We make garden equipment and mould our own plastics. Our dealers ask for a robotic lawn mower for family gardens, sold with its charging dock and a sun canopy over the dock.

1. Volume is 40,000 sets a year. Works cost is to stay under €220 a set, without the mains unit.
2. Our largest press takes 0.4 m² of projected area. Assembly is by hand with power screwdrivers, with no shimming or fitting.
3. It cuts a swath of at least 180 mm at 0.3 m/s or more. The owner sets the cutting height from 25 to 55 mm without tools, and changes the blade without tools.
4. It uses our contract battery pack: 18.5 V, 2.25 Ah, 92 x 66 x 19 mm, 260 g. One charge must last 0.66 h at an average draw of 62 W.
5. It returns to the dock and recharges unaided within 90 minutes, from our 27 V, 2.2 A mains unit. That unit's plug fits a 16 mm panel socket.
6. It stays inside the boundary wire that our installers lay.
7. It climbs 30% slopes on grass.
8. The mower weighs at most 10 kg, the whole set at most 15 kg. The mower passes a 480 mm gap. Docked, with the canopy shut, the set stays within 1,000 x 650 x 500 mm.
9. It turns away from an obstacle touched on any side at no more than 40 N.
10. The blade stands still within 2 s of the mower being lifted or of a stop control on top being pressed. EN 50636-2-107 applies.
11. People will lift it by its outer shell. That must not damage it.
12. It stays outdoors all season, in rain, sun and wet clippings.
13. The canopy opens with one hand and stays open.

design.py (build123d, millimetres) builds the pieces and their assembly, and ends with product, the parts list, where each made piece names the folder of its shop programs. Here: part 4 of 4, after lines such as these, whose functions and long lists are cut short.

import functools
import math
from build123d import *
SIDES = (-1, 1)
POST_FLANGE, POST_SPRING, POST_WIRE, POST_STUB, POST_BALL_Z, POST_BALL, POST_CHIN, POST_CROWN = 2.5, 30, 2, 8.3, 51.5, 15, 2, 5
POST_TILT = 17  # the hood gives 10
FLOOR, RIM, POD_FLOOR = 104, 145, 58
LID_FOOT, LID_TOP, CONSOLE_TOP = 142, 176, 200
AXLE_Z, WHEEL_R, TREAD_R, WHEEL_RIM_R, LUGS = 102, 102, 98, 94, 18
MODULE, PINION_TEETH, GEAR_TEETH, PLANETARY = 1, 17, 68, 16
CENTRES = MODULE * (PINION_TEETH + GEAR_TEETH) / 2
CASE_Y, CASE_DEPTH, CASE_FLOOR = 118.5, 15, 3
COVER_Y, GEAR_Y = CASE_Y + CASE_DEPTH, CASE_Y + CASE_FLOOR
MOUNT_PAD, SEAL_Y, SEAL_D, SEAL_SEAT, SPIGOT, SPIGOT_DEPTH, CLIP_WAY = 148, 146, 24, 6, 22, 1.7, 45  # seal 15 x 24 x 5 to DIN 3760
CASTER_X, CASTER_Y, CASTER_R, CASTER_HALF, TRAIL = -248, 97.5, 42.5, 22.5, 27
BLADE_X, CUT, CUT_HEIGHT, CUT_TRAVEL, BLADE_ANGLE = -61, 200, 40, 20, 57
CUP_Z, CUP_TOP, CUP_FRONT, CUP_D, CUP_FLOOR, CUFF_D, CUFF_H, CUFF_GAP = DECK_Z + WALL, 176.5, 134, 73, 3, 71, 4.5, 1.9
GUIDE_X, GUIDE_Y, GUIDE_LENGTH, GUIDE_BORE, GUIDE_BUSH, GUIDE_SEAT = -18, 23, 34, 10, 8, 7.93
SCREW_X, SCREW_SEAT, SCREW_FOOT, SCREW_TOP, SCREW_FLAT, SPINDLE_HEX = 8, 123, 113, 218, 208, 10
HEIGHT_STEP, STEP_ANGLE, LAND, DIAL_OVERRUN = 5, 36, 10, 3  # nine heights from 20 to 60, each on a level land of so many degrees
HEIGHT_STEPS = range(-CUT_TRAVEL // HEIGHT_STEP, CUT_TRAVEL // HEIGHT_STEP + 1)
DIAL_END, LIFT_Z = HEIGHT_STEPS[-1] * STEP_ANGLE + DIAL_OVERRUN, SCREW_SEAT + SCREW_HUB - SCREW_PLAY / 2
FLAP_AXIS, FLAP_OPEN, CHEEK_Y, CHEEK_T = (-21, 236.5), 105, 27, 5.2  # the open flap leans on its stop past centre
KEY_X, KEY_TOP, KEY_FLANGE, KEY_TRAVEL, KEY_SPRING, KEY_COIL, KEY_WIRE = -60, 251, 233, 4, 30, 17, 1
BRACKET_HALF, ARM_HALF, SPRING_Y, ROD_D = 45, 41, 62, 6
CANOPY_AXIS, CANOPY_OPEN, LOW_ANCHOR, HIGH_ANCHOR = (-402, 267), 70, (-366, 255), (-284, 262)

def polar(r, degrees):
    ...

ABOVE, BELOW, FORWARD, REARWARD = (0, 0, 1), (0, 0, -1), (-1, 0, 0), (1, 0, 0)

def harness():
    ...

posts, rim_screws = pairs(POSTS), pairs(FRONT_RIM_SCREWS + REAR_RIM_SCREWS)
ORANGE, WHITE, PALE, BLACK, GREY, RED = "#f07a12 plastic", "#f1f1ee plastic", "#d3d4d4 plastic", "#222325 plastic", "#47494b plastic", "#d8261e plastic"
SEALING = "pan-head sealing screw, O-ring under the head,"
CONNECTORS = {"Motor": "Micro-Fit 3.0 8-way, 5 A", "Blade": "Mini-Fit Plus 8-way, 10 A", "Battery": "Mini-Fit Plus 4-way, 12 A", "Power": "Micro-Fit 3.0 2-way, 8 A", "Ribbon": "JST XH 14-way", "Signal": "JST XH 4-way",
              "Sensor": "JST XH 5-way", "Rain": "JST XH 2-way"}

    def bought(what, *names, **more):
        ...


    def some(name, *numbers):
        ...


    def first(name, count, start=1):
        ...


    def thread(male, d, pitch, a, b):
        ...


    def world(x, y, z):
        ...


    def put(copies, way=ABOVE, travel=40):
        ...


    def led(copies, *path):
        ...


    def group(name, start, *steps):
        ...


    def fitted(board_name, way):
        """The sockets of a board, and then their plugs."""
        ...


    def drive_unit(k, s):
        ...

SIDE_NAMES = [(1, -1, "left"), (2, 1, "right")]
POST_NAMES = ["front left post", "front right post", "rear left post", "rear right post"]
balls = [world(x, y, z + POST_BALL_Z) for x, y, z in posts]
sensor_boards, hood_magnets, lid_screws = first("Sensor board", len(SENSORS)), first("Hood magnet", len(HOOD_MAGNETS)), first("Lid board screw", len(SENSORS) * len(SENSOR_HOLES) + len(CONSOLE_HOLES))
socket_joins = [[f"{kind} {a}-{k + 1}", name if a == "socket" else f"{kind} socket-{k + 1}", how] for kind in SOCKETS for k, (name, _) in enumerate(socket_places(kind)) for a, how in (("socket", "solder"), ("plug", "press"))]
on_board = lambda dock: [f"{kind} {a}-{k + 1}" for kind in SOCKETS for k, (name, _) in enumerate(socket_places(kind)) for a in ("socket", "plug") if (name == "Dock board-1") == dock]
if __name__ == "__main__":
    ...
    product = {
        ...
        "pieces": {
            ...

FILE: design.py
            **bought("graphic LCD module 128 x 64, 3.3 V", "Display", finish="#8d9a8a plastic", material="glass", grams=24), **bought("pickup coil 150 mH on ferrite, 10 x 16", "Pickup coil", finish="copper", material="copper", grams=5),
            **bought("membrane vent plug 20", "Vent plug", finish=WHITE, material="PA6", grams=2), **bought("cable grommet for an 8 mm hole and a 2 mm lead", "Grommet", finish="black rubber", material="rubber EPDM", grams=1),
            **bought("crimp ring terminal M3.5, 0.5 to 1 mm2", "Contact lug", finish="tin", material="copper", grams=0.5), **bought("crimp ring terminal M5, 0.5 to 1 mm2", "Pin lug", finish="tin", material="copper", grams=0.6),
            **bought("crimp ring terminal M3, 0.25 to 0.5 mm2", "Rain lug", finish="tin", material="copper", grams=0.3), **bought("ISO10511 M3", "Rain nut", finish="stainless steel"),
            **bought(f"{SEALING} M3 x 10", "Rain electrode", finish="stainless steel", material="stainless steel 304", grams=0.8, threads=[thread(True, 3, 0.5, (0, 0, 0), (0, 0, -10))]),
            **bought("two-pole screw terminal block 5.08, 1.5 mm2", "Loop terminal", finish="#3c8c4a plastic", material="PA6", grams=3),
            **bought("cable tie 3.6 x 300", "Bellows tie", finish=BLACK, material="PA6", grams=1.3, flexible=True),
            **bought("sealed 2-pole snap-in panel socket 16, 30 V 5 A", "Dock inlet", finish=BLACK, material="PA6", grams=8),
            **bought("MAGNET 10x4", "Hood magnet"), **bought("MAGNET 6x3", "Key magnet", "Flap magnet", "Catch magnet"),  # neodymium, north pole down
            **{f"{kind} {part}": {"bought": f"{what} {word}", "finish": BLACK if "Fit" in what else WHITE, "material": "PA6", "grams": 1.5} for kind, what in CONNECTORS.items() for part, word in (("socket", "header"), ("plug", "plug"))},
            **{name: {"bought": f"{what} for plastics 4.2 x {length}", "finish": "stainless steel", "material": "stainless steel 304", "grams": 2, "threads": [thread(True, 4.2, -1.89, (0, 0, -start), (0, 0, -length))]}
               for name, what, start, length in (("Drive screw", SEALING, 0, 13), ("Chassis screw", SEALING, 0, 16), ("Tower screw", "countersunk screw", 2.6, 19))},
            **bought("TAPPING 4.2x13", "Canopy screw", "Strap screw", "Post screw", "Rim screw", "Panel screw", finish="stainless steel"),
            **bought("TAPPING 4.2x16", "Bracket screw", finish="stainless steel"), **bought("TAPPING 4.2x22", "Ridge screw", finish="blackened steel"),
            **bought("TAPPING 3.5x13", "Horn screw", "Case screw", finish="stainless steel"),
            **bought("TAPPING 3.5x9.5", "Dock board screw", "Board screw", "Holder screw", "Contact screw", "Surround screw", "Hood screw", finish="stainless steel"),
            **bought("TAPPING 2.9x9.5", "Detent screw", "Key housing screw", "Lid board screw", finish="stainless steel"),
            # The metric screws have a thread-locking patch.
            **bought("ISO10642 M3x8", "Gearmotor screw"), **bought("ISO10642 M4x10", "Cup screw", finish="stainless steel"), **bought("ISO7045 M4x12", "Motor screw", finish="stainless steel"), **bought("ISO7045 M4x10", "Dial screw", finish="stainless steel"), **bought("ISO7045 M6x12", "Wheel screw", finish="stainless steel"),
            **bought("large washer ISO 7093 M6", "Wheel washer", finish="stainless steel", material="stainless steel 304", grams=2.8), **bought("ISO7089 M14", "Caster washer"), **bought("ISO7040 M14", "Caster nut"),
            **bought("ISO7040 M5", "Pin nut", finish="stainless steel"), **bought("ISO4032 M10", "Nut insert", finish="stainless steel"),
        },
        "bodies": {
            "dock": ["Front plate-1", "Rear plate-1", "Tower-1"],
            "canopy": ["Canopy-1", "Canopy arm-1", "Hinge rod-2", "Spring rod-2", *some("Rod retainer", 5, 6), *first("Canopy screw", 2), "Ridge screw-1"],
            "chassis": ["Lower chassis-1", "Upper chassis-1", "Chassis seal-1", *first("Chassis screw", 12), "Vent plug-1", *first("Gearmotor screw", 8), *first("Case screw", 8), *first("Drive screw", 6),
                        *[copy for name in ("Gear case", "Gear cover", "Gearmotor case", "Case bearing outer ring", "Cover bearing outer ring", "Shaft seal", "Guide rod", "Key housing screw", "Pickup coil", "Strap screw",
                                            "Holder screw", "Charging contact", "Contact lug", "Contact screw", "Grommet", "Rain electrode", "Rain lug", "Rain nut") for copy in first(name, 2)],
                        *first("Caster bush", 4), "Bellows-1", "Bellows tie-1", "Catch magnet-1", "Dial seal-1", "Detent spring-1", "Detent screw-1", "Key housing-1", "Key spring-1", "Flap pin-1", "Keymat-1", "Display window-1", "Display-1",
                        "Main board-1", "Console board-1", "Front board-1", *sensor_boards, *first("Board screw", 6), *lid_screws, *on_board(False),
                        "Battery-1", "Battery pad-1", "Battery strap-1", "Contact holder-1", *first("Post foot", 4), *first("Post screw", 4), *first("Post spring", 4)],
            **{f"{side} wheel": [f"{name}-{k}" for name in ("Wheel shaft", "Wheel gear", "Case bearing inner ring", "Cover bearing inner ring", "Shaft clip", "Wheel hub", "Wheel", "Tyre", "Wheel cap", "Wheel washer", "Wheel screw")] for k, _, side in SIDE_NAMES},
            **{f"{side} pinion": [f"Gearmotor output-{k}", f"Pinion-{k}"] for k, _, side in SIDE_NAMES},
            **{f"{side} rotor": [f"Gearmotor rotor-{k}"] for k, _, side in SIDE_NAMES},
            **{f"{side} caster": [f"Caster stem-{k}", f"Axle retainer-{k}", *first("Stem collar", 2, 2 * k - 1), f"Caster washer-{k}", f"Caster nut-{k}"] for k, _, side in SIDE_NAMES},
            **{f"{side} caster wheel": first("Caster shell", 2, 2 * k - 1) for k, _, side in SIDE_NAMES},
            "mowing unit": ["Motor cup-1", "Deck-1", "Motor seal-1", "Blade motor stator-1", *first("Motor screw", 4), *first("Cup screw", 2), *first("Guide bush", 4), "Lift pin-1"],
            "blade": ["Blade motor rotor-1", "Blade carrier-1", "Blade-1", "Hand nut-1", "Nut insert-1"],
            "dial": ["Height spindle-1", *first("Height screw", 2), "Height dial-1", "Dial screw-1"],
            "flap": ["Flap-1", *first("Flap magnet", 2)],
            "stop key": ["Stop key-1", "Key magnet-1"],
            **{name: [f"Post head-{k + 1}"] for k, name in enumerate(POST_NAMES)},
            "hood": ["Hood-1", "Top panel-1", "Front skirt-1", "Rear skirt-1", "Nose surround-1", *first("Post socket", 4), *first("Rim screw", 11), *first("Panel screw", 6), *first("Surround screw", 2), *first("Hood screw", 4), *hood_magnets],
        },
        "joins": [
            # The post springs are screwed onto the moulded threads of foot and head, and locked by their grip on the roots
            # The inner rings are a push fit between the shaft's shoulders and its clip, and the caster shells are welded by ultrasound
            ["Front plate-1", "Rear plate-1", "rests"], *[[f"Cap retainer-{k}", "Tower cap-1", "clamp"] for k in (1, 2)], ["Dock inlet-1", "Tower-1", "snap"], ["Spring rod-1", "Hinge bracket-1", "press"], ["Spring rod-2", "Canopy arm-1", "press"],
            ["Hinge rod-2", "Canopy arm-1", "press"], ["Tower cover-1", "Tower-1", "snap"], ["Loop terminal-1", "Dock board-1", "solder"],
            *[[f"Rod retainer-{k + 1}", rod_name, "clamp"] for k, rod_name in enumerate(name for name in ("Hinge rod-1", "Spring rod-1", "Spring rod-2") for _ in SIDES)],
            ["Vent plug-1", "Lower chassis-1", "snap"], ["Chassis seal-1", "Upper chassis-1", "press"], ["Catch magnet-1", "Upper chassis-1", "glue"], ["Display window-1", "Upper chassis-1", "glue"], ["Display-1", "Console board-1", "solder"],
            ["Flap pin-1", "Key housing-1", "press"], ["Key magnet-1", "Stop key-1", "glue"], ["Nut insert-1", "Hand nut-1", "press"], ["Bellows-1", "Lower chassis-1", "press"], ["Bellows tie-1", "Bellows-1", "clamp"], *socket_joins,
            ["Lift pin-1", "Motor cup-1", "press"], *[[magnet, "Hood-1", "glue"] for magnet in hood_magnets],
            *[[f"{a}-{k}", b if "-" in b else f"{b}-{k}", how] for k in (1, 2) for a, b, how in (
                ("Case bearing outer ring", "Gear case", "press"), ("Cover bearing outer ring", "Gear cover", "press"), ("Case bearing inner ring", "Wheel shaft", "press"), ("Cover bearing inner ring", "Wheel shaft", "press"),
                ("Pinion", "Gearmotor output", "glue"), ("Shaft clip", "Wheel shaft", "snap"), ("Shaft seal", "Lower chassis-1", "press"), ("Wheel", "Wheel hub", "overmould"), ("Tyre", "Wheel", "overmould"), ("Wheel cap", "Wheel", "snap"),
                ("Axle retainer", "Caster stem", "clamp"), ("Guide rod", "Lower chassis-1", "press"), ("Pickup coil", "Front board-1", "solder"), ("Flap magnet", "Flap-1", "glue"), ("Grommet", "Lower chassis-1", "snap"))],
            *[[f"Caster shell-{2 * k - 1}", f"Caster shell-{2 * k}", "weld"] for k in (1, 2)],
            *[join for k in range(1, 5) for join in ([f"Stem collar-{k}", f"Caster stem-{(k + 1) // 2}", "weld"], [f"Caster bush-{k}", "Lower chassis-1", "press"], [f"Post spring-{k}", f"Post foot-{k}", "press"],
                                                     [f"Post spring-{k}", f"Post head-{k}", "press"], [f"Guide bush-{k}", "Motor cup-1", "press"])],
        ],
        "joints": [
            # The canopy is lifted by hand; from 25 degrees up its two struts carry it, until the stop rod meets the ends of its slots
            {"name": "canopy", "type": "hinge", "on": "dock", "moves": "canopy", "at": [CANOPY_AXIS[0], 0, CANOPY_AXIS[1]], "axis": [0, -1, 0], "range": [0, CANOPY_OPEN], "holds_by": "hand"},
            # The mower rolls freely on its four wheels and steers by their speeds; the slide is its way out of the dock
            {"name": "travel", "type": "slide", "on": "dock", "moves": "chassis", "at": world(0, 0, 0), "axis": [1, 0, 0], "range": [0, 260], "loose": True},
            *[joint for k, s, side in SIDE_NAMES for joint in (
                {"name": f"{side} wheel", "type": "hinge", "on": "chassis", "moves": f"{side} wheel", "at": world(0, s * COVER_Y, AXLE_Z), "axis": [0, 1, 0]},
                {"name": f"{side} pinion", "type": "hinge", "on": "chassis", "moves": f"{side} pinion", "at": world(0, s * CASE_Y, AXLE_Z + CENTRES), "axis": [0, 1, 0]},
                {"name": f"{side} rotor", "type": "hinge", "on": "chassis", "moves": f"{side} rotor", "at": world(0, s * 60, AXLE_Z + CENTRES), "axis": [0, 1, 0]},
                {"name": f"{side} caster", "type": "hinge", "on": "chassis", "moves": f"{side} caster", "at": world(CASTER_X, s * CASTER_Y, FLOOR + 20), "axis": [0, 0, 1]},
                {"name": f"{side} caster wheel", "type": "hinge", "on": f"{side} caster", "moves": f"{side} caster wheel", "at": world(CASTER_X + TRAIL, s * CASTER_Y, CASTER_R), "axis": [0, 1, 0]})],
            {"name": "height dial", "type": "hinge", "on": "chassis", "moves": "dial", "at": world(SCREW_X, 0, CONSOLE_TOP), "axis": [0, 0, 1], "range": [-DIAL_END, DIAL_END], "holds_by": ["Detent spring-1", "Height dial-1"]},
            {"name": "cutting height", "type": "slide", "on": "chassis", "moves": "mowing unit", "at": world(GUIDE_X, GUIDE_Y, CUP_TOP - GUIDE_LENGTH / 2), "axis": [0, 0, 1], "range": [-CUT_TRAVEL, CUT_TRAVEL]},
            {"name": "blade", "type": "hinge", "on": "mowing unit", "moves": "blade", "at": world(BLADE_X, 0, CUP_Z + 5), "axis": [0, 0, 1]},
            {"name": "flap", "type": "hinge", "on": "chassis", "moves": "flap", "at": world(FLAP_AXIS[0], 0, FLAP_AXIS[1]), "axis": [0, -1, 0], "range": [0, FLAP_OPEN], "after": {"canopy": CANOPY_OPEN}, "holds_by": "hand"},
            {"name": "stop key", "type": "slide", "on": "chassis", "moves": "stop key", "at": world(KEY_X, 0, CONSOLE_TOP + 10), "axis": [0, 0, -1], "range": [0, KEY_TRAVEL]},
            *[{"name": name, "type": "hinge", "on": "chassis", "moves": name, "at": world(x, y, z + POST_FLANGE + POST_SPRING / 2), "axis": [0, 1, 0], "range": [-POST_TILT, POST_TILT], "flexes": f"Post spring-{k + 1}"}
              for k, (name, (x, y, z)) in enumerate(zip(POST_NAMES, posts))],
            # Each head lies under the roof of its socket, and can sink 5 until its chin meets the lip
            {"name": "hood", "type": "ball", "on": POST_NAMES[0], "moves": "hood", "at": balls[0], "axis": [0, 0, 1], "range": [-POST_TILT, POST_TILT]},
        ],
        "loops": [{"between": ["hood", name], "at": at, "type": "ball", "axis": [0, 0, 1]} for name, at in zip(POST_NAMES[1:], balls[1:])],
        "stops": [{"joint": "canopy", "at": 0, "between": ["Spring rod-2", "Hinge bracket-1"]}, {"joint": "flap", "at": 0, "between": ["Flap-1", "Upper chassis-1"]}, {"joint": "flap", "at": FLAP_OPEN, "between": ["Flap-1", "Key housing-1"]},
                  {"joint": "canopy", "at": CANOPY_OPEN, "between": ["Hinge rod-2", "Hinge bracket-1"]}, {"joint": "travel", "at": 0, "between": ["Contact holder-1", "Charging horn-1"]},
                  *[{"joint": "height dial", "at": s * DIAL_END, "between": ["Height dial-1", "Upper chassis-1"]} for s in SIDES],
                  {"joint": "stop key", "at": 0, "between": ["Stop key-1", "Key housing-1"]}, {"joint": "stop key", "at": KEY_TRAVEL, "between": ["Stop key-1", "Upper chassis-1"]}],
        "couples": [
            *[couple for k, _, side in SIDE_NAMES for couple in (
                {"follows": f"{side} pinion", "drive": f"{side} wheel", "ratio": -GEAR_TEETH / PINION_TEETH, "between": [f"Pinion-{k}", f"Wheel gear-{k}"]},
                {"follows": f"{side} rotor", "drive": f"{side} pinion", "ratio": PLANETARY, "between": [f"Gearmotor rotor-{k}", f"Gearmotor output-{k}"], "unit": True})],
        ],
        "followers": [{"joint": "cutting height", "between": ["Lift pin-1", "Height screw-1"], "toward": -1}],
        "drives": [*[{"joint": f"{side} wheel", "by": [f"Gearmotor case-{k}", f"Gearmotor rotor-{k}"], "rated": 2.5, "peak": 5, "speed": 197} for k, _, side in SIDE_NAMES],
                   {"joint": "blade", "by": ["Blade motor stator-1", "Blade motor rotor-1"], "rated": 0.15, "peak": 0.2, "speed": 26700}],
        "tools": [{"on": "Blade-1", "at": world(BLADE_X, 0, CUT_HEIGHT), "payload_kg": 0}],
        "springs": [{"copy": "Key spring-1", "from": ["chassis", world(KEY_X, 0, CONSOLE_TOP)], "to": ["stop key", world(KEY_X, 0, CONSOLE_TOP + KEY_SPRING)]},
                    *[{"copy": f"Post spring-{k + 1}", "from": ["chassis", world(x, y, z + POST_FLANGE)], "to": [name, world(x, y, z + POST_FLANGE + POST_SPRING)]} for k, (name, (x, y, z)) in enumerate(zip(POST_NAMES, posts))],
                    # The bellows only seals
                    {"copy": "Bellows-1", "from": ["chassis", world(BLADE_X, 0, FLOOR)], "to": ["mowing unit", world(BLADE_X, 0, CUP_Z)]},
                    *[{"copy": f"Canopy spring-{k}", "from": ["dock", [LOW_ANCHOR[0], s * SPRING_Y, LOW_ANCHOR[1]]], "to": ["canopy", [HIGH_ANCHOR[0], s * SPRING_Y, HIGH_ANCHOR[1]]]} for k, s, _ in SIDE_NAMES]],
        "bends": [["Detent spring-1", "Height dial-1"], ["Charging contact-1", "Charging pin-1"], ["Charging contact-2", "Charging pin-2"]],
        # Rails: 27 V 2.2 A from the mains unit to the dock inlet, switched to the charging pins by the dock board, which also feeds the boundary loop (1 A pulses). Suppressor diodes guard inlet, pins and loop.
        #   The installer lays the boundary wire in the duct under the plates, and leads its two ends up through the tower's drain or its side outlets to the loop terminal.
        #   21 V 2 A charge from the main board's step-down charger. 18.5 V battery, 10 A fuse, 12 A plug, 9.4 A peak, read by a shunt and a divider.
        #   3.3 V 0.3 A logic from the main board's step-down converter, which diodes feed from the battery or from the dock, so a flat mower wakes there.
        #   The converter holds itself on through the controller. When that lets go, the mower hibernates on about 0.1 mA, with motor rail and sensors dead, until the first key or the dock wakes it.
        # Wheel motors (0.85 A, 1.7 A peak): a three-phase driver each. They brake by shorting the windings; a bleed resistor keeps their drivers awake for that while the motor rail is off.
        #   Blade motor (4.6 A, 6 A peak, 10 A plug): a bridge of six transistors with a shunt in each leg, by which the controller holds the braking current to 6 A. All are on the main board.
        #   Each has an 8-core lead: 3 phases of 0.5 mm2, 3 Hall signals, 3.3 V and 0 V.
        # Stop key, bump and lift: a magnet over a sensor board with three linear Hall sensors each, by 5-core leads to the console board's converters, and by the ribbon to the controller.
        #   The motor rail is on only while the controller asks for it and the console's comparator finds the stop key up and the flap shut; the controller latches the stop. Bump and lift act through the controller.
        # Pickup coils: on the front board with their amplifiers, then a 4-core lead to the main board. Rain: two electrodes on the lid, to the console board. Tilt sensor, clock crystal and buzzer: on the main board.
        # The battery's thermistor runs with its black lead
        "cables": harness(),
        "order": [
            *[step for k, s, _ in SIDE_NAMES for step in (
                group(f"cover {k}", f"Gear cover-{k}", put([f"Cover bearing inner ring-{k}", f"Cover bearing outer ring-{k}"], (0, -s, 0))), drive_unit(k, s),
                group(f"wheel {k}", f"Wheel hub-{k}", put(f"Wheel-{k}", (0, s, 0)), put(f"Tyre-{k}", (0, s, 0))),
                group(f"stem {k}", f"Caster stem-{k}", put(f"Stem collar-{2 * k - 1}", ABOVE, 70), put(f"Stem collar-{2 * k}", (0, -1, 0), 45)),
                group(f"caster wheel {k}", f"Caster shell-{2 * k - 1}", put(f"Caster shell-{2 * k}", (0, 1, 0))),
                group(f"caster {k}", f"@stem {k}", put(f"@caster wheel {k}", (0, -1, 0), 50), put(f"Axle retainer-{k}", (0, -1, 0), 20)))],
            *[group(f"post {k}", f"Post foot-{k}", *[{**put(f"{name}-{k}", ABOVE, 10), "lead": POST_WIRE, "at": ball} for name in ("Post spring", "Post head")]) for k, ball in enumerate(balls, 1)],
            group("cup", "Motor cup-1", put(some("Guide bush", 1, 3), BELOW, 15), put(some("Guide bush", 2, 4), ABOVE, 15), put("Lift pin-1", REARWARD, 25), put("Motor seal-1", ABOVE, 120),
                  put(["Blade motor stator-1", "Blade motor rotor-1"], ABOVE, 140), put(first("Cup screw", 2), BELOW)),
            group("flap", "Flap-1", put(first("Flap magnet", 2), BELOW)),
            group("hand nut", "Hand nut-1", put("Nut insert-1", BELOW)),
            group("key", "Stop key-1", put("Key magnet-1", BELOW)),
            group("main board", "Main board-1", fitted("Main board-1", ABOVE)[0]), group("front board", "Front board-1", fitted("Front board-1", ABOVE)[0], put(first("Pickup coil", 2))),
            group("dock board", "Dock board-1", *fitted("Dock board-1", BELOW), put("Loop terminal-1")),
            group("console board", "Console board-1", fitted("Console board-1", BELOW)[0], put("Display-1")),
            *[group(name.lower(), name, fitted(name, BELOW)[0]) for name in sensor_boards],
            group("lid", "Upper chassis-1", put("Display window-1"), put("Catch magnet-1"), put(first("Rain electrode", 2)), put(first("Rain lug", 2), BELOW), put(first("Rain nut", 2), BELOW), put("Keymat-1", BELOW, 70),
                  put(["@console board", *[f"@{name.lower()}" for name in sensor_boards]], BELOW, 70), put(lid_screws, BELOW),
                  *[fitted(name, BELOW)[1] for name in ("Console board-1", *sensor_boards)], put("Chassis seal-1", BELOW), put("Key spring-1"), put("@key"), put("Key housing-1", ABOVE, 60), put(first("Key housing screw", 2)),
                  put("Detent spring-1"), put("Detent screw-1")),
            group("hood", "Hood-1", put(hood_magnets, BELOW), put("Top panel-1", ABOVE, 110), put(first("Panel screw", 6), BELOW), led("Nose surround-1", (60, 0, 0), (0, 0, -130)),
                  put(first("Surround screw", 2), BELOW), put(["Front skirt-1", "Rear skirt-1"], BELOW, 110), put(first("Rim screw", 11), BELOW)),
            group("mower", "Lower chassis-1", put("Vent plug-1", BELOW), put(first("Guide rod", 2)), put(some("Caster bush", 1, 3), BELOW), put(some("Caster bush", 2, 4)),
                  *[step for k, s, _ in SIDE_NAMES for step in (
                      led(f"@drive {k}", (0, -s * (SPIGOT_DEPTH + 0.2), 0), (0, 0, 140)), put(first("Drive screw", 3, 3 * k - 2), (0, s, 0)), put(f"Wheel shaft-{k}", (0, s, 0), 60),
                      put(f"Shaft clip-{k}", (polar(-s, CLIP_WAY)[0], 0, polar(1, CLIP_WAY)[1]), 80), put(f"Shaft seal-{k}", (0, s, 0)))],
                  put([f"@post {k}" for k in range(1, 5)]), put(first("Post screw", 4), BELOW),
                  put("Height spindle-1"), put("Height screw-1", ABOVE, 110), put("@cup", ABOVE, 170), put("Height screw-2", ABOVE, 90),
                  put("Battery pad-1", ABOVE, 100), put("Battery-1", ABOVE, 100), put("Battery strap-1"), put(first("Strap screw", 2)), put(["@main board", "@front board"], ABOVE, 60), put(first("Board screw", 6)),
                  fitted("Main board-1", ABOVE)[1], fitted("Front board-1", ABOVE)[1], put("Contact holder-1"), put(first("Holder screw", 2)), put(first("Charging contact", 2)),
                  put(first("Grommet", 2), REARWARD, 12), put(first("Contact lug", 2)), put(first("Contact screw", 2)),
                  put("@lid", ABOVE, 90), put(first("Chassis screw", 12), BELOW, 100), put("Dial seal-1"), put("Height dial-1"), put("Dial screw-1"), put("@flap", ABOVE, 60), put("Flap pin-1", (0, -1, 0), 90),
                  put(["@caster 1", "@caster 2"], BELOW, 80), put(first("Caster washer", 2)), put(first("Caster nut", 2)),
                  put("Bellows-1", BELOW, 70), {"put": ["Bellows tie-1"], "in_place": "tied"}, put("Deck-1", BELOW, 60), put(first("Motor screw", 4), BELOW), put("Blade carrier-1", BELOW), put("Blade-1", BELOW), put("@hand nut", BELOW),
                  *[step for k, s, _ in SIDE_NAMES for step in (put(f"@wheel {k}", (0, s, 0)), put(f"Wheel washer-{k}", (0, s, 0)), put(f"Wheel screw-{k}", (0, s, 0)), put(f"Wheel cap-{k}", (0, s, 0)))],
                  put(first("Post socket", 4), FORWARD, 22), put("@hood", ABOVE, 220), put(first("Hood screw", 4))),
            group("horn", "Charging horn-1", put(first("Charging pin", 2), REARWARD), put(first("Pin lug", 2), FORWARD, 125), put(first("Pin nut", 2), FORWARD, 125)),
            group("cover", "Tower cover-1", put("Tower cap-1"), put(first("Cap retainer", 2), BELOW)),
            group("foot", "Front plate-1", put(first("Plate bar", 2), BELOW), put("Tower-1"), put(first("Tower screw", 4), BELOW)),
            {"put": ["Rear plate-1"]}, put("@foot"), put("Dock inlet-1", FORWARD), put("@horn", FORWARD, 220), put(first("Horn screw", 2), REARWARD),
            put("@dock board"), put(first("Dock board screw", 4)), put("@cover", ABOVE, 200), put("Hinge bracket-1"), put(first("Bracket screw", 4)),
            put("Canopy arm-1", ABOVE, 60), put([*first("Hinge rod", 2), *first("Spring rod", 2)], (0, -1, 0), 130),
            *[step for k, s, _ in SIDE_NAMES for step in (put(f"Canopy spring-{k}", (0, s, 0), 60), put(some("Rod retainer", k, k + 2, k + 4), (0, s, 0), 70))],
            put("Canopy-1", ABOVE, 160), led(first("Canopy screw", 2), (0, 0, -120), (0, 300, 0)), put("Ridge screw-1"),
            put("@mower", REARWARD, 750),
        ],
        "show": [
            {"move": {"canopy": CANOPY_OPEN}, "seconds": 1}, {"move": {"flap": FLAP_OPEN}, "seconds": 0.6}, {"move": {"height dial": HEIGHT_STEPS[-1] * STEP_ANGLE}, "seconds": 1}, {"move": {"flap": 0}, "seconds": 0.5},
            {"move": {"travel": 250, "left wheel": 140, "right wheel": 140, "left caster": 180, "right caster": -180, "left caster wheel": 337, "right caster wheel": 337, "blade": -1440}, "seconds": 1.5, "steady": True},
            {"move": {"travel": 0, "left wheel": 0, "right wheel": 0, "left caster": 0, "right caster": 0, "left caster wheel": 0, "right caster wheel": 0, "blade": -2880}, "seconds": 1.5, "steady": True},
            {"move": {"canopy": 0}, "seconds": 0.8},
        ],
        "spec": {"grams": 13500, "volts": 18.5, "watts": 62, "run_hours": 0.66},  # mower 9 kg; dock 3 kg and canopy 1.5 kg are estimates
    }
